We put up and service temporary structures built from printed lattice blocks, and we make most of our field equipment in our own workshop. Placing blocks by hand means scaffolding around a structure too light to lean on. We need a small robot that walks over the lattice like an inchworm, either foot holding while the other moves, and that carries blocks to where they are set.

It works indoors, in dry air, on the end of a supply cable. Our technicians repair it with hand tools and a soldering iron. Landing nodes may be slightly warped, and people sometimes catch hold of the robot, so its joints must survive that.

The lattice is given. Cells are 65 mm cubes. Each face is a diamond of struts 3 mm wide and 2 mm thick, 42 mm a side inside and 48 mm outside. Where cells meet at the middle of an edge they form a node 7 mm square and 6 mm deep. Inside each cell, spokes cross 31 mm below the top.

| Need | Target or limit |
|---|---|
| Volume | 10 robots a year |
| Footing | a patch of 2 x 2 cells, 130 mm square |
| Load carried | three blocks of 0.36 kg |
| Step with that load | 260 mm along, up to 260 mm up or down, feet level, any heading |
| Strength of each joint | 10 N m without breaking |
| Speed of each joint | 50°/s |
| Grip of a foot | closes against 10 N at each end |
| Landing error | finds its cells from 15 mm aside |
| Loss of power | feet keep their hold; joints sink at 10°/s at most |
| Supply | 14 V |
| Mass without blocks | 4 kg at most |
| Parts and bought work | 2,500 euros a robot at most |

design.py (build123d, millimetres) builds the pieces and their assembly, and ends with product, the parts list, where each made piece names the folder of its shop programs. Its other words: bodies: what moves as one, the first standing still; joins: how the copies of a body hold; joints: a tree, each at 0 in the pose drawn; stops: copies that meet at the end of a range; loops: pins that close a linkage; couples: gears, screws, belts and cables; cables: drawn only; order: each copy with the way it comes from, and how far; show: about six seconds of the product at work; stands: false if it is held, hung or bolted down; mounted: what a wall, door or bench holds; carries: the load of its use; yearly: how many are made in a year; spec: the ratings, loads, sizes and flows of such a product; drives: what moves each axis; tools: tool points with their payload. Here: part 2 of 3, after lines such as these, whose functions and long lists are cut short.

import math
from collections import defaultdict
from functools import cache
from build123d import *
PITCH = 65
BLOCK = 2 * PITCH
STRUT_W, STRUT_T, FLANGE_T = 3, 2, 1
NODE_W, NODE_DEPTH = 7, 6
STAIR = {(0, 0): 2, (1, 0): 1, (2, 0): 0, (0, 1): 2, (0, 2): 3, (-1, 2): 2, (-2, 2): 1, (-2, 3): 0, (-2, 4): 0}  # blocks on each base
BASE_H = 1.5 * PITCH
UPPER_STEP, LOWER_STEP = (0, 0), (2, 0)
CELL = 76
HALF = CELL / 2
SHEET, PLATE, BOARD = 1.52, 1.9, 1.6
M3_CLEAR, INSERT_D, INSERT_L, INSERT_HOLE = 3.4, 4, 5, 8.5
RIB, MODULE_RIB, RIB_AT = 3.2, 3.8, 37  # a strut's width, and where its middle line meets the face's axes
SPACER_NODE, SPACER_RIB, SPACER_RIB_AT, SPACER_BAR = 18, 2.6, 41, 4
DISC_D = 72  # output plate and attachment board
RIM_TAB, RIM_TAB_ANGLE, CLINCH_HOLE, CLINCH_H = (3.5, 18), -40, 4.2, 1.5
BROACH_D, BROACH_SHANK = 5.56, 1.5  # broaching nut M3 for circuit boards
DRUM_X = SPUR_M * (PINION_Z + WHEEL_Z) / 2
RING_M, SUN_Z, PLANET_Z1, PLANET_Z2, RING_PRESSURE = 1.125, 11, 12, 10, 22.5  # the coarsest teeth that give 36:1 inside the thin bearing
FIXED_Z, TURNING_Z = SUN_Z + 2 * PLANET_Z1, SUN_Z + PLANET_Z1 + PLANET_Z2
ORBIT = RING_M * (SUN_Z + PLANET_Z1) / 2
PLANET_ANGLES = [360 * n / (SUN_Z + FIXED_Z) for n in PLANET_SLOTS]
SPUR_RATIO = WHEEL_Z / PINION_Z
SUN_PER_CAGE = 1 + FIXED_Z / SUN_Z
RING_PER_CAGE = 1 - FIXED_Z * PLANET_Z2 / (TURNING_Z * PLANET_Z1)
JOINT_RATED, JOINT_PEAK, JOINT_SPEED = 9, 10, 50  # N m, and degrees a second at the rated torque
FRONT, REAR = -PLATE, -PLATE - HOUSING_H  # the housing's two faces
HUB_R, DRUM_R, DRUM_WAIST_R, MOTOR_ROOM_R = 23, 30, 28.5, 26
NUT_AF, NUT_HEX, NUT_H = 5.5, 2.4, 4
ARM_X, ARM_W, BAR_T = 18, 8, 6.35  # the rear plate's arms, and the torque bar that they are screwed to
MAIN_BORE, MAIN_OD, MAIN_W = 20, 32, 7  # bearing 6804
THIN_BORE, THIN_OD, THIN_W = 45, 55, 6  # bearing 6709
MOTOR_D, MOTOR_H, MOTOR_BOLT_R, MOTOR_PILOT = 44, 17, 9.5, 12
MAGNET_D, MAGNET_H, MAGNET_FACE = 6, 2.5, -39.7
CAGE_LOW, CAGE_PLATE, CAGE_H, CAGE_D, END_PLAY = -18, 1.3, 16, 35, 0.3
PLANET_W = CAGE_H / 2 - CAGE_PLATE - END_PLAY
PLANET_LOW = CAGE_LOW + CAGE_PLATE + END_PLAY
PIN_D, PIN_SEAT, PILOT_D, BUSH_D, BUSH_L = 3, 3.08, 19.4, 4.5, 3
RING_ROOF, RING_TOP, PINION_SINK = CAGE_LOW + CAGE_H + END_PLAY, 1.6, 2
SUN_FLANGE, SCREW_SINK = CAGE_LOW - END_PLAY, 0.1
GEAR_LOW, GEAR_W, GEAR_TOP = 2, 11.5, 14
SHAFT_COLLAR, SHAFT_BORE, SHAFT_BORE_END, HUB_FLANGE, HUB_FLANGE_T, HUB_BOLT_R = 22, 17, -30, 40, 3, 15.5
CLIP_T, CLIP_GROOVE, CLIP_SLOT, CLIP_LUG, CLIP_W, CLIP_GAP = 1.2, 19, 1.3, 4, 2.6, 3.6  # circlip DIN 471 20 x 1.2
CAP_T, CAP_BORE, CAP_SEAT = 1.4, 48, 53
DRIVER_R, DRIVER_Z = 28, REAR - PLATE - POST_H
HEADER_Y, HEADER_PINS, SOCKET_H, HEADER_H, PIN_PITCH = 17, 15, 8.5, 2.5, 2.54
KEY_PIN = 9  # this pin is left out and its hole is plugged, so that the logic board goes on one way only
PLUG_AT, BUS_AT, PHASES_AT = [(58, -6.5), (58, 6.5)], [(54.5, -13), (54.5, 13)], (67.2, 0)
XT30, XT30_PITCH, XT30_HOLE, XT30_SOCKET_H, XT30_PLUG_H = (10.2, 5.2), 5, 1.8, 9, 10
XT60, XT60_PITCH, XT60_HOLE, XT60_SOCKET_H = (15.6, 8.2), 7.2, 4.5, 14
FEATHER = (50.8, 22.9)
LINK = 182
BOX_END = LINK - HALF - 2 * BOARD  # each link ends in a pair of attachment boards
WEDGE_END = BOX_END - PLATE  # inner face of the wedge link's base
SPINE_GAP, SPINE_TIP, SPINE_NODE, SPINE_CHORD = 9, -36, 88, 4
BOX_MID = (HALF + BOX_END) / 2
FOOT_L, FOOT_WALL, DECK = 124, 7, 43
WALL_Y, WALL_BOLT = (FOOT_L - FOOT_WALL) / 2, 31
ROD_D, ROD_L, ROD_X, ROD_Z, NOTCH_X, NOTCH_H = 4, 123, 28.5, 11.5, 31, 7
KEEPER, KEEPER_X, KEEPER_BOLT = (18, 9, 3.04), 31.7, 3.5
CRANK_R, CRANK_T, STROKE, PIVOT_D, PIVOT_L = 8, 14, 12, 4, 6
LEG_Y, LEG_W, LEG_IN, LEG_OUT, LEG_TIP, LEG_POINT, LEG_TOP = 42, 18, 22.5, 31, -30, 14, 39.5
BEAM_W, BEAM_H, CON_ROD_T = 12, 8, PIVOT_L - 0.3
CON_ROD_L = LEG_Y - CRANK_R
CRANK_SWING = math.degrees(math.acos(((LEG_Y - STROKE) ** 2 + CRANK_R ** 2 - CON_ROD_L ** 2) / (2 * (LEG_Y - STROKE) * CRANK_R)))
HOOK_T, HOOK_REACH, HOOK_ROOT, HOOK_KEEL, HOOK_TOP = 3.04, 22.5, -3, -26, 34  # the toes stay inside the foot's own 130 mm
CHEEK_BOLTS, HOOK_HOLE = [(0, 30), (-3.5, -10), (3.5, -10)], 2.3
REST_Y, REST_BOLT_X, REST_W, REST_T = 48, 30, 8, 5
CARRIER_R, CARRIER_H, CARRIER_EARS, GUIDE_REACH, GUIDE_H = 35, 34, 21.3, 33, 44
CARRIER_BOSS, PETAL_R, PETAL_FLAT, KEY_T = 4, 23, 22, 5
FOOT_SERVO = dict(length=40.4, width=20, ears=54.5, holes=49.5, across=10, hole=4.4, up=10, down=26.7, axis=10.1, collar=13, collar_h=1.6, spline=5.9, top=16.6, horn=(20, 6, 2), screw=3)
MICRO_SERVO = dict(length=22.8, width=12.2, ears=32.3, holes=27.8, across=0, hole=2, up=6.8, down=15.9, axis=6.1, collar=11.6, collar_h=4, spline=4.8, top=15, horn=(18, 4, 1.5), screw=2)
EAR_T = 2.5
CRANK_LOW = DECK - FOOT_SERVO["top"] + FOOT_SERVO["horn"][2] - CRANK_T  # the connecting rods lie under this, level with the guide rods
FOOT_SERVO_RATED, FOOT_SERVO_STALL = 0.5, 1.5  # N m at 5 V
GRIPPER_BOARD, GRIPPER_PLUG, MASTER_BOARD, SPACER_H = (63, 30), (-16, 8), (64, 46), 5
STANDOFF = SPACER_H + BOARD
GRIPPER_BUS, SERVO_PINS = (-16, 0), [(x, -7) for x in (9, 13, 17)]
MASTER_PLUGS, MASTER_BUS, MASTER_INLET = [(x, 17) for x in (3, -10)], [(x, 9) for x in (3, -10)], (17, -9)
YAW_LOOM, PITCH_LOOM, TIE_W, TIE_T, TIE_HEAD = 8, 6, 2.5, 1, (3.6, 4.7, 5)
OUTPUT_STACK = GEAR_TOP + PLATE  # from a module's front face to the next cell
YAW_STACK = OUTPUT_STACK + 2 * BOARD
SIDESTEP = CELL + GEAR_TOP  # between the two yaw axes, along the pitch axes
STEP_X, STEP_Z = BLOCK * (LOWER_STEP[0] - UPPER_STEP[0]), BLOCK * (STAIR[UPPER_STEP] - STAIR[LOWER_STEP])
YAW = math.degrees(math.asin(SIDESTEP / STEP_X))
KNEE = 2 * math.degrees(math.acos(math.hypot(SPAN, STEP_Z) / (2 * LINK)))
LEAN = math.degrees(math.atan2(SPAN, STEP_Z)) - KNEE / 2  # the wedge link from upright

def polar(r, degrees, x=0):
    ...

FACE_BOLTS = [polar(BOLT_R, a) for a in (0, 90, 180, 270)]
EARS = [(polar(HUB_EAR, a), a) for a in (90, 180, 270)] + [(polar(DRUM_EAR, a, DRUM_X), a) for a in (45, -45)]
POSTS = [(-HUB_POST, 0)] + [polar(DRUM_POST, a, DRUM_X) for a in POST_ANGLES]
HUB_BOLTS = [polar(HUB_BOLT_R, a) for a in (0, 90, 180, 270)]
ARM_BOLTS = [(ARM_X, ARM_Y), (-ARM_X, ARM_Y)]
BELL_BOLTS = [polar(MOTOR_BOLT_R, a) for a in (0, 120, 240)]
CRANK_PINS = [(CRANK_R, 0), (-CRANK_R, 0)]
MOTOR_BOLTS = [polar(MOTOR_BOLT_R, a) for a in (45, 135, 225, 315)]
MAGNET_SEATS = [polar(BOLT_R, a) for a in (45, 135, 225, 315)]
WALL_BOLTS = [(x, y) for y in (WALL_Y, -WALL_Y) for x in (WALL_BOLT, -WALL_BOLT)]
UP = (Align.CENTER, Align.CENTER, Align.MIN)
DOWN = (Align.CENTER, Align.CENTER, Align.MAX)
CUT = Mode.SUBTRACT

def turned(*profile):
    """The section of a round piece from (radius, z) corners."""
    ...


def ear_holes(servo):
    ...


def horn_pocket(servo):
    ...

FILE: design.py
def make_carrier_key():
    """Four petals that pass through a cell's diamond face along its diagonals, and turn to lie 0.3 behind its struts."""
    horn = MICRO_SERVO["horn"][2]
    with BuildPart() as key:
        with BuildSketch(Plane.XY.offset(horn)):
            with PolarLocations(0, 2, 0, 180):
                Ellipse(PETAL_R, 5)
        extrude(amount=KEY_T - horn)
        with PolarLocations(0, 2, 0, 180):
            Box(22, 7.6, horn, align=UP)
        revolve(turned((12, KEY_T), (PETAL_R + 1, horn + 1.4), (PETAL_R + 1, KEY_T)), Axis.Z, mode=CUT)  # lead-in
        revolve(turned((PETAL_FLAT, horn), (PETAL_R + 1, horn), (PETAL_R + 1, KEY_T)), Axis.Z, mode=CUT)  # clears the cell's flanges
        Cylinder(6, KEY_T, align=UP)
        extrude(horn_pocket(MICRO_SERVO), horn, mode=CUT)
        Hole(1.15)
    return key.part


# ---------------------------------------------------------------- circuit boards, bare

def lead_holes(plugs, pitch=XT30_PITCH, d=XT30_HOLE, turn=0):
    with BuildSketch() as sketch:
        with Locations(*plugs):
            with PolarLocations(pitch / 2, 2, turn):
                Circle(d / 2)
    return sketch.sketch


def make_driver_board():
    with BuildPart() as board:
        with BuildSketch():
            with Locations((DRUM_X / 2, 0)):
                SlotCenterToCenter(DRUM_X, 2 * DRIVER_R)
            with Locations(*POSTS):
                Circle(1.2, mode=CUT)
            add(lead_holes(PLUG_AT), mode=CUT)
        extrude(amount=BOARD)
    return board.part


def make_logic_board():
    with BuildPart() as board:
        Cylinder(DRIVER_R, BOARD, align=UP)
    return board.part


def screwed_board(size, *leads):
    with BuildPart() as board:
        with BuildSketch():
            RectangleRounded(*size, 3)
            with Locations(*FACE_BOLTS[::2]):
                Circle(1.6, mode=CUT)
            add(leads, mode=CUT)
        extrude(amount=BOARD)
    return board.part


def make_gripper_board():
    return screwed_board(GRIPPER_BOARD, lead_holes([GRIPPER_PLUG]))


def make_master_board():
    return screwed_board(MASTER_BOARD, lead_holes(MASTER_PLUGS), lead_holes([MASTER_INLET], XT60_PITCH, XT60_HOLE, 90))


def make_attachment_board():
    with BuildPart() as board:
        with BuildSketch():
            Circle(DISC_D / 2)
            with Locations(Rot(Z=RIM_TAB_ANGLE) * Pos(DISC_D / 2, 0)):
                RectangleRounded(2 * RIM_TAB[0], RIM_TAB[1], 1.5)
            with Locations(*FACE_BOLTS):
                Circle(CLINCH_HOLE / 2, mode=CUT)
            with Locations(*MAGNET_SEATS):
                Circle(3.2, mode=CUT)
        extrude(amount=BOARD)
    return board.part


# ---------------------------------------------------------------- the lattice that the robot walks on

@cache
def lattice_cell():
    """An octet cell, z = 0 at its middle: six diamonds, spokes to the corners, and the flanges that let it print."""
    h = PITCH / 2
    with BuildPart() as cell:
        for normal, along in (((1, 0, 0), (0, 1, 0)), ((0, 1, 0), (1, 0, 0)), ((0, 0, 1), (1, 0, 0))):
            for way in (1, -1):
                with BuildSketch(Plane(Vector(normal) * way * h, along, Vector(normal) * way)):
                    Rectangle(h * math.sqrt(2) + 2, h * math.sqrt(2) + 2, rotation=45)
                    Rectangle(PITCH, PITCH, mode=Mode.INTERSECT)
                    Rectangle(h * math.sqrt(2) + 2 - 2 * STRUT_W, h * math.sqrt(2) + 2 - 2 * STRUT_W, rotation=45, mode=CUT)
                extrude(amount=-STRUT_T)
        with PolarLocations(0, 2, 45, 180):
            Box(PITCH * math.sqrt(2) - 3, 2, 2.4)
        for angle in (0, 90, 180, 270):
            turn = Rot(Z=angle)
            with Locations(turn * Pos(h - NODE_W / 4, 0, h)):
                Box(NODE_W / 2, NODE_W, NODE_DEPTH, align=DOWN)
            inner = h - 1.2
            for corners in (((inner, inner, 0), (inner, 1.2, 1.2 - h), (1.2, inner, 1.2 - h)), ((inner - 1, inner - 1, 0), (15.5, 15.5, h - 1), (11, 11, 0))):
                extrude(turn * Face(Wire.make_polygon(corners)), FLANGE_T / 2, both=True)
    return cell.part


@cache
def lattice_layer():
    with BuildPart() as layer:
        with GridLocations(PITCH, PITCH, 2, 2):
            add(lattice_cell())
    return layer.part


def make_lattice_block():
    with BuildPart() as block:
        with Locations((0, 0, PITCH / 2), (0, 0, 1.5 * PITCH)):
            add(lattice_layer())
    return block.part


def make_lattice_base():
    """One layer of cells on a layer of half cells with a flat underside."""
    with BuildPart() as base:
        add(lattice_layer())
        split(bisect_by=Plane.XY)
        with BuildSketch():
            Rectangle(BLOCK, BLOCK)
            with GridLocations(PITCH, PITCH, 2, 2):
                Rectangle(PITCH - 2 * STRUT_W, PITCH - 2 * STRUT_W, mode=CUT)
        extrude(amount=STRUT_T)
        with Locations((0, 0, PITCH)):
            add(lattice_layer())
    return base.part


# ---------------------------------------------------------------- bought parts

def make_motor_stator():
    core, pilot = MOTOR_D / 2 - 2.5, MOTOR_PILOT / 2 - 0.01
    with BuildPart() as stator:
        revolve(turned((4.2, -1.5), (pilot - 0.3, -1.5), (pilot, -1.2), (pilot, 0), (MOTOR_D / 2, 0), (MOTOR_D / 2, 3), (12, 3), (12, 4.5), (core, 4.5), (core, MOTOR_H - 3.8), (4.05, MOTOR_H - 3.8), (4.05, 4.5), (4.2, 4.5)), Axis.Z)
        with Locations(*MOTOR_BOLTS):
            Cylinder(1.25, 4, align=UP, mode=CUT)
    return stator.part


def make_motor_rotor():
    end, seat = MAGNET_FACE - REAR + 1, MAGNET_FACE - REAR + MAGNET_H
    with BuildPart() as rotor:
        revolve(turned((MAGNET_D / 2 + 0.05, end), (4, end), (4, MOTOR_H - 3.6), (MOTOR_D / 2 - 2, MOTOR_H - 3.6), (MOTOR_D / 2 - 2, 3.5), (MOTOR_D / 2, 3.5), (MOTOR_D / 2, MOTOR_H - 1), (MOTOR_D / 2 - 1, MOTOR_H), (2, MOTOR_H), (2, seat), (MAGNET_D / 2 + 0.05, seat)), Axis.Z)
        with Locations(*[(*at, MOTOR_H) for at in BELL_BOLTS]):
            Hole(1, 3.6)
    return rotor.part


def tube(bore, outside, length):
    with BuildPart() as ring:
        Cylinder(outside / 2, length, align=UP)
        if bore:
            Hole(bore / 2)
    return ring.part


def make_pin(d, length):
    with BuildPart() as pin:
        Cylinder(d / 2, length, align=UP)
        chamfer(pin.edges().filter_by(GeomType.CIRCLE), 0.3)
    return pin.part


def make_screw(head, d, length):
    """A "button", "cap" or "pan" head, or a "set" screw; the head bears on z = 0."""
    across, high = {("button", 2.5): (4.7, 1.4), ("button", 3): (5.7, 1.65), ("cap", 2): (3.8, 2), ("cap", 3): (5.5, 3), ("pan", 2): (3.8, 1.66), ("pan", 2.2): (4.2, 1.8), ("pan", 2.9): (5.5, 2.4), ("set", 3): (3, 0)}[head, d]
    with BuildPart() as screw:
        Cylinder(d / 2, length, align=DOWN)
        if high:
            Cylinder(across / 2, high, align=UP)
            chamfer(screw.edges().sort_by(Axis.Z)[-1], 0.2 if head == "cap" else high * 0.6)
        with BuildSketch(Plane.XY.offset(high)):
            if head == "pan":
                Rectangle(d, 0.5)
                Rectangle(0.5, d)
            else:
                RegularPolygon(d * (0.25 if head == "set" else 0.33), 6, major_radius=False)
        extrude(amount=-1, mode=CUT)
    return screw.part


def make_countersunk_screw(d, length):
    """The head's top is at z = 0."""
    head = {2: 4.5, 3: 6.7}[d] / 2
    with BuildPart() as screw:
        revolve(turned((0, -length), (d / 2, -length), (d / 2, d / 2 - head), (head, 0), (0, 0)), Axis.Z)
        with BuildSketch():
            RegularPolygon(d * 0.33, 6, major_radius=False)
        extrude(amount=-0.36 * d, mode=CUT)
    return screw.part


def make_shoulder_screw():
    """The shoulder's end seats on z = 0."""
    with BuildPart() as screw:
        revolve(turned((0, -7), (1.5, -7), (1.5, 0), (PIVOT_D / 2, 0), (PIVOT_D / 2, PIVOT_L), (3.5, PIVOT_L), (3.5, PIVOT_L + 2.7), (3.2, PIVOT_L + 3), (0, PIVOT_L + 3)), Axis.Z)
        with BuildSketch(Plane.XY.offset(PIVOT_L + 3)):
            RegularPolygon(1, 6, major_radius=False)
        extrude(amount=-1.5, mode=CUT)
    return screw.part


def make_circlip():
    inner = CLIP_GROOVE / 2
    with BuildPart() as ring:
        with BuildSketch():
            with Locations((0, 0.2 * CLIP_W)):
                Circle(inner + 0.8 * CLIP_W)
            with Locations((0, -inner - CLIP_LUG / 2)):
                Rectangle(CLIP_GAP + 2 * CLIP_LUG, inner)
            Circle(inner + CLIP_LUG, mode=Mode.INTERSECT)
            Circle(inner, mode=CUT)
            with Locations((0, -inner - CLIP_LUG / 2)):
                Rectangle(CLIP_GAP, inner, mode=CUT)
            with PolarLocations(inner + CLIP_LUG / 2, 2, -109, 76):
                Circle(1, mode=CUT)  # for the pliers
        extrude(amount=CLIP_T)
    return ring.part


def make_clinch_nut():
    with BuildPart() as nut:
        Cylinder(6.3 / 2, CLINCH_H, align=UP)
        Cylinder(CLINCH_HOLE / 2, 0.9, align=DOWN)
        Hole(1.5)
    return nut.part


def make_broaching_nut():
    with BuildPart() as nut:
        Cylinder(BROACH_D / 2, CLINCH_H, align=UP)
        Cylinder(CLINCH_HOLE / 2, BROACH_SHANK, align=DOWN)
        Hole(1.5)
    return nut.part


def make_nut():
    with BuildPart() as nut:
        with BuildSketch():
            RegularPolygon(NUT_AF / 2, 6, major_radius=False)
        extrude(amount=NUT_HEX)
        revolve(turned((0, NUT_HEX), (2.6, NUT_HEX), (2.2, NUT_H), (0, NUT_H)), Axis.Z)  # the nylon ring's collar
        Hole(1.5)
    return nut.part


def make_insert():
    with BuildPart() as insert:
        Cylinder(INSERT_D / 2, INSERT_L, align=DOWN)
        Hole(1.5)
    return insert.part


def make_cable_tie(loom):
    """Drawn shut round a strut and the loom that lies along it; z = 0 is the strut's back."""
    middle = PLATE + loom / 2
    with BuildPart() as tie:
        with BuildSketch(Plane.XZ):
            for more, mode in ((TIE_T, Mode.ADD), (0, CUT)):
                strut, bundle = SPACER_BAR / 2 + 0.05 + more, loom / 2 + more
                Polygon((-strut, -more), (strut, -more), (strut, 1), (bundle, middle), (-bundle, middle), (-strut, 1), align=None, mode=mode)
                with Locations((0, middle)):
                    Circle(bundle, mode=mode)
        extrude(amount=TIE_W / 2, both=True)
        with Locations(((loom + TIE_T + TIE_HEAD[0]) / 2, 0, PLATE + 0.2)):
            Box(*TIE_HEAD, align=UP)
    return tie.part


def make_servo_case(servo):
    middle = servo["axis"] - servo["length"] / 2
    with BuildPart() as case:
        with BuildSketch(Plane.XY.offset(-servo["down"])):
            with Locations((middle, 0)):
                RectangleRounded(servo["length"], servo["width"], 1)
        extrude(amount=servo["up"] + servo["down"])
        with BuildSketch():
            with Locations((middle, 0)):
                RectangleRounded(servo["ears"], servo["width"], 1)
            with Locations(*ear_holes(servo)):
                Circle(servo["hole"] / 2, mode=CUT)
        extrude(amount=EAR_T)
        with Locations((0, 0, servo["up"])):
            Cylinder(servo["collar"] / 2, servo["collar_h"], align=UP)
        with Locations((0, 0, servo["up"] + servo["collar_h"])):
            Hole(servo["spline"] / 2 + 0.05, 5)
    return case.part


def make_servo_output(servo):
    """The splined shaft with its two-armed horn."""
    collar, top = servo["up"] + servo["collar_h"], servo["top"]
    with BuildPart() as output:
        with Locations((0, 0, top)):
            Cylinder(servo["spline"] / 2, top - collar + 4.9, align=DOWN)
            Cylinder(servo["spline"] / 2 + 1.5, top - collar - 0.5, align=DOWN)
        with BuildSketch(Plane.XY.offset(top)):
            SlotOverall(*servo["horn"][:2])
        extrude(amount=-servo["horn"][2])
        with Locations((0, 0, top)):
            Hole(servo["screw"] / 2, 6.5)
    return output.part


def keyed_outline(length, width):
    """The section of an XT plug: one end square, the other bevelled."""
    with BuildSketch() as sketch:
        Rectangle(length, width)
        chamfer(sketch.vertices().group_by(Axis.X)[-1], width * 0.28)
    return sketch.sketch


def make_xt_socket(size, high, pitch, hole):
    with BuildPart() as socket:
        extrude(keyed_outline(*size), high)
        extrude(Pos(Z=high) * keyed_outline(size[0] - 1.6, size[1] - 1.6), -high / 2, mode=CUT)
        extrude(lead_holes([(0, 0)], pitch, hole - 0.2), -BOARD - 0.8)
    return socket.part


def make_xt30_plug():
    with BuildPart() as plug:
        extrude(keyed_outline(*XT30), XT30_PLUG_H)
        extrude(keyed_outline(XT30[0] - 1.56, XT30[1] - 1.56), 0.3 - XT30_SOCKET_H / 2)
        with Locations(*[(0, 0, z) for z in (2, 4, 6)]):
            with GridLocations(1, XT30[1], 1, 2):
                Box(5, 0.6, 0.8, mode=CUT)
    return plug.part


def header_pins(size):
    with BuildSketch() as sketch:
        with Locations(*[((k - HEADER_PINS // 2) * PIN_PITCH, 0) for k in range(HEADER_PINS) if k != KEY_PIN]):
            Rectangle(size, size)
    return sketch.sketch


def make_pin_socket():
    with BuildPart() as socket:
        Box(HEADER_PINS * PIN_PITCH, PIN_PITCH, SOCKET_H, align=UP)
        extrude(Pos(Z=SOCKET_H) * header_pins(0.6), -6.5, mode=CUT)
    return socket.part


def make_pin_header():
    with BuildPart() as header:
        Box(HEADER_PINS * PIN_PITCH, PIN_PITCH, HEADER_H, align=UP)
        extrude(header_pins(0.64), -6)
    return header.part


def make_microcontroller():
    """A Feather board on its two pin strips."""
    top = HEADER_H + BOARD
    with BuildPart() as module:
        for x, y, pins in ((0, -4, 16), (2, 4, 12)):
            with Locations((x * PIN_PITCH, y * PIN_PITCH, 0)):
                Box(pins * PIN_PITCH, PIN_PITCH, HEADER_H, align=UP)
        with BuildSketch(Plane.XY.offset(HEADER_H)):
            RectangleRounded(*FEATHER, 2.5)
            with GridLocations(18 * PIN_PITCH, 7 * PIN_PITCH, 2, 2):
                Circle(1.25, mode=CUT)
            with Locations((17, 0)):
                with GridLocations(PIN_PITCH, PIN_PITCH, 4, 6):
                    Rectangle(1.2, 1.2, mode=CUT)
        extrude(amount=BOARD)
        for x, y, size in ((-22.5, 0, (5.6, 7.6, 2.8)), (3, 0, (7, 7, 1)), (-14.5, 7.5, (8, 6, 5)), (-14, -2, (4.5, 3, 1.8)), (-7, -3, (3, 3, 1.2))):
            with Locations((x, y, top)):
                Box(*size, align=UP)
    return module.part


# ---------------------------------------------------------------- where everything goes, and in which order

places, bodies = defaultdict(list), defaultdict(list)
joins, joints, couples, loops, stops, drives, tools = [], [], [], [], [], [], []
X, Y, Z, BACK_X, BACK_Y, BACK_Z = (1, 0, 0), (0, 1, 0), (0, 0, 1), (-1, 0, 0), (0, -1, 0), (0, 0, -1)
FLIP = Rot(X=180)
SIDE_WAY = (-CELL, 0, 0)  # out of a spacer cell, between the cross bar and the struts of its -x side
OPEN_SIDE = (1.5 * CELL, 0, 0)  # out of a module, past the drum


def point(frame, at=(0, 0, 0)):
    return [round(v, 4) for v in (frame * Pos(*at)).position]


def toward(frame, way):
    return [round(v, 6) for v in (frame * Pos(*way)).position - frame.position]


def fit(piece, place, body):
    """Places one more copy of a piece on a body, and gives its name."""
    places[piece].append(place)
    bodies[body].append(f"{piece}-{len(places[piece])}")
    return bodies[body][-1]


def fit_all(piece, frame, spots, body, turn=Pos()):
    return [fit(piece, frame * Pos(*at) * turn, body) for at in spots]


def put(copies, frame=None, way=Z, travel=40):
    step = {"put": [copies] if isinstance(copies, str) else copies}
    return [step if frame is None else {**step, "from": toward(frame, way), "travel": travel}]


def put_along(copy, frame, *moves):
    """Several straight moves, from the copy's place outward."""
    return [{"put": [copy], "path": [toward(frame, move) for move in moves]}]


def group(name, steps):
    return [{"group": name, "steps": steps}]


def put_group(name, steps, frame=None, way=Z, travel=60):
    return group(name, steps) + put("@" + name, frame, way, travel)


def join(how, first, *others):
    joins.extend([first, other, how] for other in others)


def melt_in(piece, inserts):
    join("press", piece, *inserts)  # knurled inserts, set hot


def hinge(name, on, moves, frame, way=Z, **more):
    joints.append({"name": name, "type": "hinge", "on": on, "moves": moves, "at": point(frame), "axis": toward(frame, way), **more})


def bolts(frame, body, length, grip=None, spots=FACE_BOLTS, reach=2, way_out=(), nut_way=None):
    """M3 screws whose heads bear on the frame's z = 0, with lock nuts if a grip is given. Inside a cell a screw comes by the way that is given, and a nut by nut_way(x, y)."""
    # Every screw that ends in an insert, a clinch or broaching nut, a motor, a servo's spline or a tapped piece goes in with medium thread lock
    steps = []
    for at in spots:
        screw = fit(f"Screw M3x{length}", frame * Pos(*at), body)
        steps += put_along(screw, frame, (0, 0, length + reach), *way_out) if way_out else put(screw, frame, Z, length + reach)
        if grip:
            nut = fit("Lock nut M3", frame * Pos(*at, -grip) * FLIP, body)
            steps += put_along(nut, frame, *nut_way(*at)) if nut_way else put(nut, frame, BACK_Z, round(length - grip + 0.5, 1))
    return steps


def bearing(size, frame, outer_body, inner_body):
    return [fit(f"Bearing {size} outer ring", frame, outer_body), fit(f"Bearing {size} inner ring", frame, inner_body)]


def xt30_sockets(frame, spots, board, body):
    """Sockets soldered to a board. Gives their step, and the later one of the looms' plugs."""
    sockets, plugs = fit_all("XT30 socket", frame, spots, body), fit_all("XT30 plug", frame * Pos(Z=XT30_SOCKET_H), spots, body)
    join("solder", board, *sockets)
    for socket, plug in zip(sockets, plugs):
        join("press", socket, plug)  # plugged in by hand
    return put(sockets, frame, Z, 10), put(plugs, frame, Z, 8)


def small_board(piece, frame, body, spots, *moves):
    """A board on two spacers, over two of the four screws of a cell face. Gives its steps, and that of its plugs."""
    top = frame * Pos(Z=STANDOFF)
    spacers, board = fit_all("Board spacer", frame, FACE_BOLTS[::2], body), fit(piece, frame * Pos(Z=SPACER_H), body)
    sockets, plugs = xt30_sockets(top, spots, board, body)
    if piece == "Master board":
        inlet = fit("XT60 socket", top * Pos(*MASTER_INLET) * Rot(Z=-90), body)
        join("solder", board, inlet)
        sockets += put(inlet, frame, Z, 10)
    return [step for spacer in spacers for step in put_along(spacer, frame, *moves)] + group(board.lower(), put(board) + sockets) + put_along("@" + board.lower(), frame, *moves), plugs


def gripper_board(frame, body):
    """It slides in through the cell's -x side, just clear of the cross bar."""
    return small_board("Gripper board", frame, body, [GRIPPER_PLUG], (0, 0, 18), SIDE_WAY)


def actuator(name, frame, angle, body, output, sense, limits):
    """One joint: the housing is on body, the gear on output and turned by angle. Gearbox and motor go into the finished cage as one."""
    drum, out = frame * Pos(DRUM_X, 0), frame * Rot(Z=angle)
    ring_body, cage_body, rotor_body = (f"{name} {part}" for part in ("ring", "cage", "rotor"))
    ring_angle = -SPUR_RATIO * angle
    cage_angle = ring_angle / RING_PER_CAGE
    rotor_frame, cage_frame = drum * Rot(Z=cage_angle * SUN_PER_CAGE), drum * Rot(Z=cage_angle)
    hinge(name, output, body, frame, (0, 0, -sense), range=limits)
    for moves in (ring_body, cage_body, rotor_body):
        hinge(moves, body, moves, drum)

    # Gearbox: housing with its inserts, front bearing, planets and turning ring. All teeth get PTFE grease for plastics
    housing, ear_spots = fit("Housing", frame, body), [at for at, _ in EARS]
    front_inserts, rear_inserts = fit_all("Insert M3", frame * Pos(Z=FRONT), ear_spots, body), fit_all("Insert M3", frame * Pos(Z=REAR), ear_spots, body, FLIP)
    front_bearing, rear_bearing = (bearing("6804", frame * Pos(Z=z), body, output) for z in (FRONT - MAIN_W, REAR))
    steps = put(housing) + put(front_inserts, frame, Z, 10) + put(rear_inserts, frame, BACK_Z, 10) + put(front_bearing, frame, Z, 15)

    cage, planets, pins = fit("Planet cage", cage_frame * Pos(Z=CAGE_LOW), cage_body), [], []
    planet_steps = put(cage)
    for k, spot in enumerate(PLANET_ANGLES, 1):
        planet_body, pin_frame = f"{name} planet {k}", cage_frame * Rot(Z=spot) * Pos(ORBIT, 0)
        planet_frame = pin_frame * Pos(Z=PLANET_LOW) * Rot(Z=-spot - cage_angle * FIXED_Z / PLANET_Z1)  # in time, the three timing lines are parallel
        planets.append(fit("Planet", planet_frame, planet_body))
        pins.append(fit("Planet pin", pin_frame * Pos(Z=CAGE_LOW), cage_body))
        low, high = fit_all("Planet bush", planet_frame, [(0, 0, 0), (0, 0, 2 * PLANET_W - BUSH_L)], planet_body)
        join("glue", planets[-1], low, high)
        hinge(planet_body, cage_body, planet_body, pin_frame)
        planet_steps += put_group(f"bushed {planet_body}", put(planets[-1]) + put(low, frame, BACK_Z, 5) + put(high, frame, Z, 5), pin_frame, X, 20)
    steps += put_group(f"{name} planets", planet_steps + put(pins, frame, Z, 20), frame, Z, 30)

    ring, thin = fit("Turning ring", drum * Rot(Z=ring_angle), ring_body), bearing("6709", drum * Pos(Z=FRONT - THIN_W), body, ring_body)
    neck_screw = fit("Tapping screw 2.2x13", drum * Pos(Z=GEAR_LOW + GEAR_W - PINION_SINK), ring_body)
    steps += put_group(f"{name} turning ring", put(ring) + put(neck_screw, frame, Z, 18) + put(thin, frame, Z, 25), frame, Z, 20)

    # Motor and sun on the rear plate close the gearbox, which can then be run on the bench
    stator, rotor = fit("Motor stator", drum * Pos(Z=REAR), body), fit("Motor rotor", rotor_frame * Pos(Z=REAR), rotor_body)
    sun, rotor_magnet = fit("Sun gear", rotor_frame, rotor_body), fit("Encoder magnet", rotor_frame * Pos(Z=MAGNET_FACE), rotor_body)
    behind = frame * Pos(Z=REAR - PLATE) * FLIP
    motor_steps = put([stator, rotor]) + put(rotor_magnet, frame, BACK_Z, 10) + put(sun, frame, Z, 10)
    motor_steps += put(fit_all("Countersunk screw M2x5", rotor_frame * Pos(Z=SUN_FLANGE - SCREW_SINK), BELL_BOLTS, rotor_body), frame, Z, 15)
    motor_steps += put(fit("Rear plate", frame * Pos(Z=REAR - PLATE), body), frame, BACK_Z, 10) + put(fit_all("Screw M2.5x5", behind * Pos(DRUM_X, 0), MOTOR_BOLTS, body), behind, Z, 10)
    steps += put_group(f"{name} motor", motor_steps, frame, BACK_Z, 35) + bolts(behind, body, 6, spots=ear_spots)

    def through_open_side(part, part_steps, drop):
        return group(f"{name} {part}", part_steps) + put_along(f"@{name} {part}", frame, (0, 0, -drop), OPEN_SIDE)

    steps = through_open_side("gearbox", steps, GEAR_TOP - FRONT) + put(fit("Drum cap", drum, body), frame, Z, 20)
    steps += bolts(frame, body, 6, spots=ear_spots[:3]) + bolts(frame * Pos(Z=CAP_T), body, 8, spots=ear_spots[3:]) + bolts(behind, body, 8, spots=[(x, -y) for x, y in ARM_BOLTS])

    # The herringbone wheel slides sideways into mesh. The shaft is pressed through it into the front bearing, whose inner ring stands on a tube anvil that comes in through the empty rear seat.
    # The rear bearing is then pressed on by its inner ring, with the shaft's flange on the anvil, by a stepped sleeve that stops on the shaft's end at the groove's edge.
    # Its epoxy beds it on the shoulder, and sets with the two in line. No pressing force goes through the balls.
    gear = fit("Output gear", out, output)
    gear_inserts = fit_all("Insert M3", out * Pos(Z=GEAR_TOP), FACE_BOLTS, output) + fit_all("Insert M3", out * Pos(Z=GEAR_TOP - HUB_FLANGE_T), HUB_BOLTS, output)
    shaft, shaft_magnet = fit("Output shaft", out, output), fit("Encoder magnet", out * Pos(Z=MAGNET_FACE), output)
    circlip = fit("Shaft circlip", out * Pos(Z=REAR - CLIP_T), output)
    steps += put_group(f"{name} gear", put(gear) + put(gear_inserts, frame, Z, 10), frame, BACK_X, 80)
    steps += put_group(f"{name} shaft", put(shaft) + put(shaft_magnet, frame, BACK_Z, 10), frame, Z, 56) + put(rear_bearing, frame, BACK_Z, 50)
    steps += put(fit_all("Countersunk screw M3x8", out * Pos(Z=GEAR_TOP - SCREW_SINK), HUB_BOLTS, output), frame, Z, 15) + put(circlip, frame, BACK_Z, 8)

    # Driver board with the encoders, and the logic board plugged on it
    deck = frame * Pos(Z=DRIVER_Z) * FLIP
    strips = [(0, HEADER_Y), (0, -HEADER_Y)]
    driver, sockets = fit("Driver board", deck, body), fit_all("Pin socket", deck * Pos(Z=BOARD), strips, body)
    power, plugs = xt30_sockets(deck * Pos(Z=BOARD), PLUG_AT, driver, body)
    steps += through_open_side("driver", put(driver) + put(sockets, deck, Z, 10) + power, 2) + put(fit_all("Tapping screw 2.2x6.5", deck * Pos(Z=BOARD), POSTS, body), deck, Z, 10)
    storey = deck * Pos(Z=BOARD + SOCKET_H + HEADER_H)
    logic, headers = fit("Logic board", storey, body), fit_all("Pin header", storey * Pos(Z=-HEADER_H), strips, body)
    chip = fit("Microcontroller", storey * Pos(Z=BOARD), body)
    steps += through_open_side("logic", put(logic) + put(headers, deck, BACK_Z, 10) + put(chip, deck, Z, 10), 6.5) + plugs

    join("glue", housing, front_bearing[0], rear_bearing[0], thin[0])
    join("glue", ring, thin[1])
    join("press", shaft, front_bearing[1], rear_bearing[1])
    join("snap", shaft, circlip)
    melt_in(housing, front_inserts + rear_inserts)
    melt_in(gear, gear_inserts)
    join("glue", cage, *pins)
    join("glue", shaft, shaft_magnet)
    join("glue", rotor, rotor_magnet)
    join("solder", driver, *sockets)
    join("solder", logic, chip, *headers)
    for socket, header in zip(sockets, headers):
        join("press", socket, header)  # plugged in by hand

    couples.append({"follows": ring_body, "drive": name, "ratio": -sense * SPUR_RATIO, "between": [ring, gear]})
    couples.append({"follows": cage_body, "drive": ring_body, "ratio": 1 / RING_PER_CAGE, "between": [planets[0], ring], "planet": True})
    couples.append({"follows": rotor_body, "drive": cage_body, "ratio": SUN_PER_CAGE, "between": [sun, planets[0]], "planet": True})
    for k, planet in enumerate(planets, 1):
        couples.append({"follows": f"{name} planet {k}", "drive": cage_body, "ratio": -FIXED_Z / PLANET_Z1, "between": [planet, housing], "planet": True})
    # The motor gives 0.11 N m steadily (1.6 A) and 0.165 at the driver's current limit (2.35 A); 144:1, and 60% of it comes through the greased gears.
    # With three blocks a step of 260 asks 7.6 N m of the plain ankle, and one of 260 by 130 asks 8.3. Stretched out level they would ask nearly 14, which the planner bars. Software stops at the peak of 10, which is for seconds only: the driver watches current and heat.
    # There is no holding brake and no guard: without power a relay shorts each motor, the joints sink at some 4 degrees a second, and the feet stay locked.
    drives.append({"joint": name, "by": [stator, rotor], "rated": JOINT_RATED, "peak": JOINT_PEAK, "speed": JOINT_SPEED, "brake": False})
    return steps


def side_frame(centre, angle):
    """The inner face of a cell's side, z outward and y up."""
    return centre * Plane((*polar(HALF - SHEET, angle), 0), polar(1, angle + 90), polar(1, angle)).location


def module_cage(name, frame, body, side="Module side"):
    """Three sides go over the tabs of the front plate and the end, and are soft-soldered before anything goes in. The drum's side stays open."""
    front, end = fit("Front plate", frame * Pos(Z=FRONT), body), fit("Cell end", frame * Pos(Z=-CELL), body)
    mount, back, far = (fit(side, side_frame(frame * Pos(Z=-HALF), angle), body) for angle in (270, 180, 90))
    for plate in (front, end):
        join("solder", plate, mount, back, far)
    join("solder", back, mount, far)
    return put_group(name + " cage", put(back) + put(front, frame, X, 20) + put(end, frame, X, 20) + put(mount, frame, BACK_Y, 20) + put(far, frame, Y, 20), frame, Y, 20)


def gear_face(out, body, boards):
    """What lies on an output gear: the pierced plate, and on the yaw joints a pair of attachment boards."""
    steps = put(fit("Output plate", out * Pos(Z=GEAR_TOP), body), out, Z, 20)
    return steps + (board_pair(out * Pos(Z=OUTPUT_STACK), body) if boards else [])


def board_pair(frame, body):
    pair = fit("Attachment board", frame, body), fit("Attachment board", frame * Pos(Z=2 * BOARD) * FLIP, body)
    join("solder", *pair)  # low-melting solder; the pair carries load only, and the looms bridge it
    return put_group(f"{body} attachment", put(pair[0]) + put(pair[1], frame, Z, 20), frame, Z, 20)


def servo(size, frame, angle, body, name, limits, rated, peak, speed):
    pair = [fit(f"{size} servo case", frame, body), fit(f"{size} servo output", frame * Rot(Z=angle), name)]
    hinge(name, body, name, frame, range=limits)
    drives.append({"joint": name, "by": pair, "rated": rated, "peak": peak, "speed": speed, "brake": False})
    return pair

def foot(name, frame, body, rest):
    """A foot with its hooks out, screwed up under a spacer cell. The carrier leg's has the block rest and a board of its own."""
    crank_body = f"{name} crank"
    block, seat = fit("Servo block", frame, body), frame * Pos(Z=DECK) * FLIP
    steps = put(block)
    for turn in (0, 180):
        keeper_frame = frame * Rot(Z=turn) * Plane((KEEPER_X, 0, ROD_Z), Y, X).location
        steps += put(fit("Rod keeper", keeper_frame, body), frame, BACK_Z, 15)
        steps += put(fit("Guide rod", frame * Rot(Z=turn) * Pos(ROD_X, 0, ROD_Z) * Rot(X=90), body), frame, Y, 80)
        steps += put(fit_all("Set screw M3x6", keeper_frame * Pos(Z=ROD_X + ROD_D / 2 + 6 - KEEPER_X), [(KEEPER_BOLT, 0), (-KEEPER_BOLT, 0)], body), keeper_frame, Z, 10)
    steps += put(servo("Foot", seat, 90, body, crank_body, [-CRANK_SWING, 0], FOOT_SERVO_RATED, FOOT_SERVO_STALL, 270), frame, Z, 40)
    crank_frame = seat * Pos(Z=FOOT_SERVO["top"] - FOOT_SERVO["horn"][2]) * Rot(Z=90)
    crank, crank_inserts = fit("Crank", crank_frame, crank_body), fit_all("Insert M3", crank_frame * Pos(Z=CRANK_T), CRANK_PINS, crank_body)
    melt_in(crank, crank_inserts)
    steps += put_group(name + " double crank", put(crank) + put(crank_inserts, frame, BACK_Z, 10), frame, BACK_Z, 30) + bolts(crank_frame * Pos(Z=CRANK_T), crank_body, 16, spots=[(0, 0)])
    walls = []
    for end, turn in (("far", 0), ("near", 180)):
        hooks, middle = f"{name} {end} hooks", frame * Rot(Z=turn) * Pos(0, LEG_Y)
        wrist, pin = (middle * Pos(0, y, CRANK_LOW) * FLIP for y in (0, -CON_ROD_L))
        slider, wrist_insert = fit("Slider", middle, hooks), fit("Insert M3", wrist, hooks)
        melt_in(slider, [wrist_insert])
        slider_steps = put(slider) + put(wrist_insert, frame, BACK_Z, 10)
        for side in (1, -1):
            face = lambda x: middle * Plane((side * x, 0, 0), (0, side, 0), (side, 0, 0)).location
            slider_steps += put(fit("Hook", middle * Plane((side * (LEG_OUT + HOOK_T / 2) - HOOK_T / 2, 0, 0), Y, X).location, hooks), face(0), Z, 10)
            slider_steps += put(fit("Cheek", face(LEG_OUT + HOOK_T), hooks), face(0), Z, 10)
            slider_steps += put(fit_all("Tapping screw 2.2x13", face(LEG_OUT + HOOK_T + PLATE), CHEEK_BOLTS, hooks), face(0), Z, 15)
        wall_frame = frame * Rot(Z=turn) * Pos(0, WALL_Y)
        wall, inserts = fit("Lower wall", wall_frame, body), fit_all("Insert M3", wall_frame * Pos(Z=DECK), [(WALL_BOLT, 0), (-WALL_BOLT, 0)], body)
        melt_in(wall, inserts)
        steps += put_group(hooks + " slider", slider_steps, middle, Y, 45) + put_group(hooks + " wall", put(wall) + put(inserts, frame, Z, 10), middle, Y, 20)
        rod_body = f"{name} {end} rod"
        steps += put(fit("Connecting rod", wrist * Pos(Z=(PIVOT_L - CON_ROD_T) / 2) * Rot(Z=90), rod_body), frame, BACK_Z, 20)
        steps += put([fit("Shoulder screw", pin, crank_body), fit("Shoulder screw", wrist, hooks)], frame, BACK_Z, 20)
        walls.append(fit("Upper wall", wall_frame * Pos(Z=DECK + PLATE), body))
        joints.append({"name": hooks, "type": "slide", "on": body, "moves": hooks, "at": point(middle, (0, 0, ROD_Z)), "axis": toward(middle, Y), "range": [-STROKE, 0]})
        hinge(rod_body, crank_body, rod_body, pin * Pos(Z=PIVOT_L / 2))
        loops.append({"between": [rod_body, hooks], "at": point(wrist, (0, 0, PIVOT_L / 2)), "axis": toward(frame, Z)})
        stops.extend([{"joint": hooks, "at": 0, "between": [slider, wall]}, {"joint": hooks, "at": -STROKE, "between": [slider, block]}])
    deck_top = frame * Pos(Z=DECK + PLATE)
    deck = put(fit("Foot deck", frame * Pos(Z=DECK), body), frame, Z, 30)
    if rest:
        deck += put(fit("Block rest", deck_top, body), frame, Z, 20) + bolts(frame * Pos(Z=DECK) * FLIP, body, 12, REST_T + PLATE, [(REST_BOLT_X, REST_Y), (REST_BOLT_X, -REST_Y)])
        deck = put_group("deck with block rest", deck, frame, Z, 30)
    steps += deck + put(fit_all("Tapping screw 2.9x13", deck_top, ear_holes(FOOT_SERVO)[:2], body), frame, Z, 15)
    steps += put(fit("Foot drum", deck_top, body), frame, Z, 30) + put(walls, frame, Z, 20)

    top, under = frame * Pos(Z=CELL), frame * Pos(Z=CELL - PLATE) * FLIP
    top_steps = put(fit("Foot top", top * Pos(Z=-PLATE), body), frame, BACK_Z, 20) + bolts(under, body, 10, 2 * PLATE, FACE_BOLTS[1::2] if rest else FACE_BOLTS)
    if rest:
        board, plug = gripper_board(top * Pos(Z=PLATE), body)
        grip = 2 * PLATE + STANDOFF
        top_steps += board + bolts(top * Pos(Z=PLATE + STANDOFF), body, 16, grip, FACE_BOLTS[:1], 8.6, [SIDE_WAY])  # head up: a nut would lie too near the middle carrier's
        top_steps += bolts(under, body, 16, grip, FACE_BOLTS[2:3], nut_way=lambda x, y: [(0, 0, -18), SIDE_WAY]) + plug
    return top_steps + put_group(name, steps, frame, BACK_Z, 20) + put(fit_all("Cap screw M3x40", top, WALL_BOLTS, body), frame, Z, 42)


def carrier(name, face, body):
    """A block carrier, screwed to the outside of a cell's side."""
    frame, seat = fit("Carrier body", face, body), face * Pos(Z=CARRIER_EARS)
    key_frame = seat * Pos(Z=MICRO_SERVO["top"] - MICRO_SERVO["horn"][2]) * Rot(Z=90)
    steps = put(frame, face, Z, 20) + bolts(face * Pos(Z=CARRIER_BOSS), body, 10, CARRIER_BOSS + SHEET, reach=GUIDE_H)
    steps += put(servo("Micro", seat, 90, body, name, [0, 45], 0.06, 0.18, 400), face, Z, 45) + put(fit_all("Tapping screw 2x8", seat * Pos(Z=EAR_T), ear_holes(MICRO_SERVO), body), face, Z, 30)
    key = fit("Carrier key", key_frame, name)
    tools.append({"on": frame, "at": point(face, (0, 0, CARRIER_H + PITCH)), "payload_kg": 0.36})  # a block of 4 x 2 x 2 cells, at its own middle
    return steps + put(key, face, Z, 20) + put(fit("Cap screw M2x8", key_frame * Pos(Z=KEY_T), name), face, Z, 12)


def spacer_cell(name, centre, body):
    """Four sides go over the tabs of two cell ends, each with a tab in the next one's notch; soft-soldered."""
    floor, roof = (fit("Cell end", centre * turn * Pos(Z=-HALF), body) for turn in (Pos(), FLIP))
    sides = [fit("Spacer side", side_frame(centre, angle), body) for angle in (0, 90, 180, 270)]
    steps = put(sides[0]) + put([floor, roof], centre, BACK_X, 20)
    for k, side in enumerate(sides):
        steps += put(side, side_frame(centre, 90 * k), Z, 20) if k else []
        join("solder", side, floor, roof, sides[k - 1])
    return put_group(name, steps, centre, BACK_Z, 20)


def step_top(column):
    return Pos(BLOCK * column[0] + PITCH, BLOCK * column[1] + PITCH, BASE_H + BLOCK * STAIR[column])


# The chain, from the carrier foot to the plain one. Each module after the first sits on what comes before by its -y side.
ON_SIDE = Plane((0, -HALF, HALF), X, BACK_Y).location
LINK_END = Plane((LINK - HALF, 0, HALF), Y, X).location
MOUNT_SIDE = side_frame(Pos(Z=-HALF), 270)
CARRIER_FOOT, PLAIN_FOOT = step_top(LOWER_STEP), step_top(UPPER_STEP)
TURNS = (-YAW, 90 + LEAN, 90 - KNEE, -LEAN - KNEE, -YAW)
J0 = CARRIER_FOOT * Pos(Z=3 * CELL)
J1 = J0 * Rot(Z=TURNS[0]) * Pos(Z=YAW_STACK) * ON_SIDE
WEDGE = J1 * Rot(Z=TURNS[1]) * Pos(Z=GEAR_TOP)
J2 = WEDGE * LINK_END * ON_SIDE
BOX = J2 * Rot(Z=TURNS[2]) * Pos(Z=OUTPUT_STACK)
J3 = BOX * LINK_END * ON_SIDE
J4 = J3 * Rot(Z=TURNS[3]) * Pos(Z=OUTPUT_STACK) * ON_SIDE
GROUND, HIP, THIGH, SHIN, HEEL, LEG = "plain leg", "plain yaw module", "box link", "wedge link", "carrier ankle module", "carrier leg"
KEYS = ("middle key", "far key", "near key")
bodies[GROUND] = []
YAW_RANGE, ANKLE_RANGE, KNEE_RANGE = 180, (-90, 135), (-10, 155)  # from the straight chain; the controller's limits
PLAIN_ANKLE = 180 - LEAN - KNEE
LINK_GRIP = SHEET + 2 * BOARD + PLATE  # from inside the plain ankle's module to inside the box link

j4 = actuator("plain yaw", J4, TURNS[4], HIP, GROUND, 1, [YAW - YAW_RANGE, YAW + YAW_RANGE])
j3 = actuator("plain ankle", J3, TURNS[3], THIGH, HIP, 1, [end - PLAIN_ANKLE for end in ANKLE_RANGE])
j2 = actuator("knee", J2, TURNS[2], SHIN, THIGH, -1, [end - KNEE for end in KNEE_RANGE])
j1 = actuator("carrier ankle", J1, TURNS[1], HEEL, SHIN, 1, [end - LEAN for end in ANKLE_RANGE])
j0 = actuator("carrier yaw", J0, TURNS[0], LEG, HEEL, 1, [YAW - YAW_RANGE, YAW + YAW_RANGE])


def inside_mount(frame):
    """The inner face of a module's mounting side, z into the module."""
    return frame * MOUNT_SIDE * FLIP


def mounting(frame, body, lengths, grip=None, nut_way=None):
    """A module's torque bar and its four mounting screws, put in from inside and drawn tight while the cage is empty."""
    face = inside_mount(frame)
    steps = bolts(face, body, lengths[0], grip, FACE_BOLTS[1::2], 4, [OPEN_SIDE], nut_way) + put_along(fit("Torque bar", face, body), face, (0, 0, 10), OPEN_SIDE)
    return steps + bolts(face * Pos(Z=BAR_T), body, lengths[1], grip and grip + BAR_T, FACE_BOLTS[::2], 4, [OPEN_SIDE], nut_way)


def carrier_leg():
    outside, centre = J0 * MOUNT_SIDE * Pos(Z=SHEET), CARRIER_FOOT * Pos(Z=CELL + HALF)
    under = centre * Pos(Z=HALF - PLATE) * FLIP
    # The spare attachment board faces out of the yaw module's free side. It is screwed from behind, so that nothing stands over its rings
    inside, spare = inside_mount(J0), fit("Attachment board", outside * Pos(Z=CLINCH_H), LEG)
    nuts = fit_all("Broaching nut M3", outside * Pos(Z=CLINCH_H), FACE_BOLTS[::2], LEG, FLIP)
    join("press", spare, *nuts)
    steps = module_cage("carrier yaw", J0, LEG, "Braced side") + put_group("spare board", put(spare) + put(nuts, outside, BACK_Z, 5), outside, Z, 10)
    steps += put_along(fit("Torque bar", inside, LEG), inside, (0, 0, 10), OPEN_SIDE) + bolts(inside * Pos(Z=BAR_T), LEG, 10, None, FACE_BOLTS[::2], 4, [OPEN_SIDE])
    steps += j0 + spacer_cell("carrier cell", centre, LEG) + bolts(under, LEG, 8, 2 * PLATE, FACE_BOLTS[1::2])
    for name, angle in zip(KEYS, (0, 90, 270)):
        steps += carrier(name, side_frame(centre, angle) * Pos(Z=SHEET), LEG)
    board, plug = gripper_board(under, LEG)
    steps += board + bolts(under * Pos(Z=STANDOFF), LEG, 16, STANDOFF + 2 * PLATE, FACE_BOLTS[::2], 8.6, [SIDE_WAY])
    return steps + foot("carrier foot", CARRIER_FOOT, LEG, True) + plug


def carrier_ankle():
    steps = gear_face(J0 * Rot(Z=TURNS[0]), HEEL, True) + module_cage("carrier ankle", J1, HEEL) + mounting(J1, HEEL, (12, 18))
    outside = side_frame(J1 * Pos(Z=-HALF), 90) * Pos(Z=SHEET) * Rot(Z=180)
    board, plugs = small_board("Master board", outside, HEEL, MASTER_PLUGS, (0, 0, 20))
    return steps + board + bolts(outside * Pos(Z=STANDOFF), HEEL, 14, STANDOFF + SHEET, FACE_BOLTS[::2]) + plugs + j1


def wedge_link():
    base_frame = WEDGE * LINK_END * Pos(Z=-2 * BOARD - PLATE)
    plate, base = fit("Wedge plate", WEDGE, SHIN), fit("Wedge base", base_frame, SHIN)
    rib = fit("Wedge rib", WEDGE * Plane((SPINE_NODE - SHEET / 2, 0, 0), Y, X).location, SHIN)
    truss, stays, nuts = put(rib), [], fit_all("Clinch nut M3", base_frame, FACE_BOLTS, SHIN, FLIP)
    join("press", base, *nuts)
    for side in (1, -1):
        spine, stay = (fit(piece, WEDGE * Pos(0, side * (y + SHEET / 2) + SHEET / 2) * Rot(X=90), SHIN) for piece, y in (("Wedge spine", SPINE_GAP / 2), ("Wedge stay", HALF)))
        strut = fit("Wedge strut", WEDGE * Pos(Z=HALF) * Rot(X=90 - 90 * side) * Pos(Z=-SHEET / 2), SHIN)
        truss += put(spine, WEDGE, (0, side, 0), 45) + put(strut, WEDGE, (0, side, 0), 20)
        stays += put(stay, WEDGE, (0, side, 0), 20)
        join("solder", spine, plate, base, strut, rib)
        join("solder", stay, plate, base, strut, rib)
    join("solder", plate, base, rib)
    truss += put(plate, WEDGE, BACK_Z, 20) + put_group("wedge base with nuts", put(base) + put(nuts, WEDGE, BACK_X, 5), WEDGE, X, 20)
    steps = put_group("wedge truss", truss + stays, WEDGE, Z, 20) + bolts(WEDGE * Pos(Z=SHEET), SHIN, 6)
    return steps + board_pair(base_frame * Pos(Z=PLATE), SHIN) + module_cage("knee", J2, SHIN) + mounting(J2, SHIN, (10, 16)) + j2


def box_link():
    inner, outer, *chords = (fit(piece, BOX * Pos(Z=HALF) * Rot(X=turn) * Pos(Z=HALF - SHEET), THIGH) for piece, turn in (("Box web", 180), ("Box web", 0), ("Box chord", 270), ("Box chord", 90)))
    ends = [fit("Cell end", BOX * Plane((x, 0, HALF), Y, way).location, THIGH) for x, way in ((-HALF, X), (HALF - PLATE / 2, X), (BOX_END, BACK_X))]
    for side in (inner, outer, *chords):
        join("solder", side, *ends)
    for web in (inner, outer):
        join("solder", web, *chords)
    truss = put(inner) + put(ends, BOX, Z, 20) + put(chords[0], BOX, Y, 20) + put(chords[1], BOX, BACK_Y, 20) + put(outer, BOX, Z, 20)
    steps = gear_face(J2 * Rot(Z=TURNS[2]), THIGH, False) + put_group("box truss", truss, BOX, Z, 20) + bolts(BOX * Pos(Z=SHEET), THIGH, 8)
    steps += board_pair(BOX * LINK_END * Pos(Z=-2 * BOARD), THIGH) + module_cage("plain ankle", J3, THIGH)
    through_window = lambda x, y: [(0, 0, BOX_MID - BOX_END + 3), (10 - x, 10 - y, 0), (CELL, 0, 0)]  # the nuts come in through the long cell
    return steps + mounting(J3, THIGH, (12, 18), LINK_GRIP, through_window) + j3


def plain_leg():
    steps = gear_face(J3 * Rot(Z=TURNS[3]), HIP, False) + module_cage("plain yaw", J4, HIP) + mounting(J4, HIP, (8, 16)) + j4
    out, waist = J4 * Rot(Z=TURNS[4]), PLAIN_FOOT * Pos(Z=2 * CELL)
    under = out * Pos(Z=YAW_STACK + PLATE) * Rot(Z=180)
    steps += gear_face(out, GROUND, True) + spacer_cell("upper spacer", waist * Pos(Z=HALF), GROUND) + bolts(under, GROUND, 12, spots=FACE_BOLTS[1::2])
    board, plug = gripper_board(under, GROUND)
    steps += board
    for x, y in FACE_BOLTS[::2]:  # these come in through the cell's other end
        steps += bolts(under * Pos(Z=STANDOFF), GROUND, 20, None, [(x, y)], 14, [(-x, -y, 0), (0, 0, CELL)])
    steps += plug + spacer_cell("lower spacer", waist * Pos(Z=-HALF), GROUND) + bolts(waist * Pos(Z=-PLATE) * FLIP, GROUND, 10, 2 * PLATE)
    return steps + foot("plain foot", PLAIN_FOOT, GROUND, False)


def lattice():
    """The work: blocks stacked on bases that stand side by side on the floor."""
    steps, tops = [], {}
    for column, count in STAIR.items():
        foot_print = Pos(BLOCK * column[0] + PITCH, BLOCK * column[1] + PITCH)
        stack = [fit("Lattice base", foot_print, GROUND)] + [fit("Lattice block", foot_print * Pos(Z=BASE_H + BLOCK * k), GROUND) for k in range(count)]
        for lower, upper in zip(stack, stack[1:]):
            join("rests", upper, lower)  # snapped together
        for block in stack:
            steps += put(block, Pos(), Z, 600) if steps else put(block)
        tops[column] = stack[-1]
    return steps, tops


robot = carrier_leg() + carrier_ankle() + wedge_link() + box_link() + plain_leg()
stair, step_blocks = lattice()
joins += [[wall, step_blocks[UPPER_STEP], "rests"] for wall in bodies[GROUND] if wall.startswith("Lower wall")]  # held down by the hooks; either foot can be the base


def foot_at(x, y, z, turn=0):
    """Joint values that hold the carrier foot level at x, y, z from the plain one, turned so far from the lattice's axes."""
    reach = math.hypot(x, y)
    span = math.sqrt(reach ** 2 - SIDESTEP ** 2)
    swing = math.degrees(math.atan2(y, x) - math.asin(SIDESTEP / reach)) + YAW
    knee = 2 * math.degrees(math.acos(math.hypot(span, z) / (2 * LINK)))
    lean = math.degrees(math.atan2(span, -z)) - knee / 2
    values = {"plain yaw": swing, "plain ankle": LEAN + KNEE - lean - knee, "knee": knee - KNEE, "carrier ankle": lean - LEAN, "carrier yaw": swing - turn}
    return {joint: round(value, 3) for joint, value in values.items()}


def upright(x, heights, seconds):
    return [{"move": foot_at(x, 0, z), "seconds": seconds, "steady": True} for z in heights]


show = [{"move": {"carrier foot crank": -CRANK_SWING}, "seconds": 0.4},
        *upright(STEP_X, [-STEP_Z + lift for lift in (1, 3, 7, 14, 26, 45)], 0.1),
        {"move": foot_at(270, -60, -90), "seconds": 0.7},
        {"move": foot_at(0, -260, -40, -90), "seconds": 1.4},
        {"move": dict.fromkeys(KEYS, 45), "seconds": 0.4},
        {"move": foot_at(210, -60, -30), "seconds": 1.3},
        {"move": foot_at(BLOCK + 15, 0, 70 - BLOCK), "seconds": 0.7},
        *upright(BLOCK, [drop - BLOCK for drop in (48, 34, 22, 12, 4, 0)], 0.11),
        {"move": {**foot_at(BLOCK, 0, -BLOCK), "carrier foot crank": 0}, "seconds": 0.4}]


# ---------------------------------------------------------------- looms and leads

POWER_D, BUS_D, PHASE_D, SERVO_CORE_D, LIFT = 2.2, 2.2, 1.3, 1, 12  # power cores of 1 mm2
PLUG_TOP, SOCKET_TOP, PIN_TOP = BOARD + XT30_SOCKET_H + XT30_PLUG_H, BOARD + 6, BOARD + 8.5
STRUT = RIB_AT / 2  # the middle of a strut
STAY_SLOPE = math.degrees(math.atan2(HALF - 7, WEDGE_END - SPINE_NODE - 7))
ties = []


def corners(body, frame, *spots, radius=0):
    return [(body, Vector(point(frame, at)), radius) for at in spots]


def cable(d, finish, way):
    """A cable along straight runs between corners, each rounded to its own radius or to three diameters, as far as the runs allow. At corners of no body it hangs free."""
    stop = lambda body, at, heading: [body, [round(v, 2) for v in at], [round(v, 4) for v in heading]]
    runs = [b[1] - a[1] for a, b in zip(way, way[1:])]
    backs = [0] + [max(radius, 3.3 * d) * math.tan(math.radians(before.get_angle(after) / 2)) for (_, _, radius), before, after in zip(way[1:], runs, runs[1:])] + [0]
    fits = [min(1, 0.98 * run.length / max(start + end, 1)) for run, start, end in zip(runs, backs, backs[1:])]
    through = [stop(*way[0][:2], runs[0].normalized())]
    for k, (body, at, _) in enumerate(way[1:-1]):
        back, before, after = backs[k + 1] * min(fits[k:k + 2]), runs[k].normalized(), runs[k + 1].normalized()
        if body:
            through += [stop(body, at - before * back, before)] + [stop(body, at + after * back, after)] * (back > 0.01)
    return {"d": d, "finish": finish, "through": through + [stop(*way[-1][:2], runs[-1].normalized())]}


def tied(body, piece, which, at, heading, face, d, before=14, after=14):
    """Ties a loom to a strut on one face of a frame, so that no joint's movement pulls at a plug. Gives the corners of the straight run through the tie."""
    copy = [name for name in bodies[body] if name.startswith(piece)][which]
    thick = PLATE if piece == "Cell end" else SHEET
    back = places[piece][int(copy.split("-")[1]) - 1] * Pos(*at, thick / 2) * Rot(Z=heading - 90) * Rot(Y=90 - 90 * face) * Pos(Z=-thick / 2)
    ties.append(fit(f"Cable tie {d}", back, body))
    join("tie", ties[-1], copy)
    middle = thick + d / 2
    return corners(body, back, *[(0, y, middle) for y in (-before, -TIE_W, TIE_W, after)], radius=3.3 * d)


def socket(body, board, at, top, lift, shift=(0, 0)):
    """The two corners by which a core stands up from a board."""
    x, y = at[0] + shift[0], at[1] + shift[1]
    return corners(body, board, (x, y, top), (x, y, lift))


def beside(way, shift):
    """The corners of a core that runs beside a lead's middle line."""
    return [(body, at + Vector(shift), radius) for body, at, radius in way]


def loom(start, way, end, wrap=0, bare=(3, 3)):
    """Two power cores and the bus from port to port, in a spiral wrap but for some points at each end."""
    def core(d, finish, k, top, shift, lay):
        return cable(d, finish, socket(*start[:2], start[k], top, PLUG_TOP + LIFT, shift) + beside(way, lay) + socket(*end[:2], end[k], top, PLUG_TOP + LIFT, shift)[::-1])

    cores = [core(POWER_D, "black rubber", 2, PLUG_TOP, (side * XT30_PITCH / 2, 0), (side * 0.7, side * 0.7, side * 0.5)) for side in (1, -1)]
    cores.append(core(BUS_D, "black rubber", 3, SOCKET_TOP, (0, 0), (1, -1, 0)))
    spiral = core(POWER_D, "black plastic", 2, PLUG_TOP, (0, 0), (0, 0, 0))
    return cores + ([{**spiral, "d": wrap, "through": spiral["through"][bare[0]:-bare[1]]}] if wrap else [])


MODULES = dict(zip((4, 3, 2, 1, 0), zip((HIP, THIGH, SHIN, HEEL, LEG), places["Driver board"])))
KEY_GRIPPER, FOOT_GRIPPER, PLAIN_GRIPPER = ((body, board, GRIPPER_PLUG, GRIPPER_BUS) for body, board in zip((LEG, LEG, GROUND), places["Gripper board"]))
MASTER = [(HEEL, places["Master board"][0], *port) for port in zip(MASTER_PLUGS, MASTER_BUS)]


def port(module, side):
    """A joint's two ports are alike: 0 lies toward the module's +y, 1 toward its mounting side."""
    return (*MODULES[module], PLUG_AT[side], BUS_AT[side])


def motor_lead(body, frame, board):
    """Three phases, side by side through the drum's end window."""
    rim, out, sill, lift = DRUM_X + MOTOR_D / 2, DRUM_X + DRUM_R + 2, REAR + 6.5, 13.5
    return [cable(PHASE_D, "black rubber", corners(body, frame, (rim, k * PHASE_D, REAR + 2), (rim + 4.5, k * PHASE_D, sill), (out, k * PHASE_D, sill), (out, k * PHASE_D, DRIVER_Z - lift))
                  + socket(body, board, PHASES_AT, SOCKET_TOP + 1, lift, (0, -2.5 * k))[::-1]) for k in (-1, 0, 1)]


def servo_lead(way, gripper, header):
    """Ground, 5 V and pulse."""
    return [cable(SERVO_CORE_D, finish, beside(way, (0.6 * k,) * 3) + socket(*gripper[:2], SERVO_PINS[header], PIN_TOP, PIN_TOP + 12, (0, k * PIN_PITCH))[::-1])
            for k, finish in ((1, "black plastic"), (0, "#b3261e plastic"), (-1, "white plastic"))]


def foot_lead(body, frame, *onward):
    root = DECK + FOOT_SERVO["down"] - 4
    return corners(body, frame, (FOOT_SERVO["axis"], 0, root), (22, 0, root), (22, -12, root + 2), (4, -12, root + 6), *onward)


def key_lead(face):
    return corners(LEG, face, (MICRO_SERVO["axis"], 0, 8.5), (16, 0, 8.5), (16, 8.3, 8.5), (16, 8.3, -6))
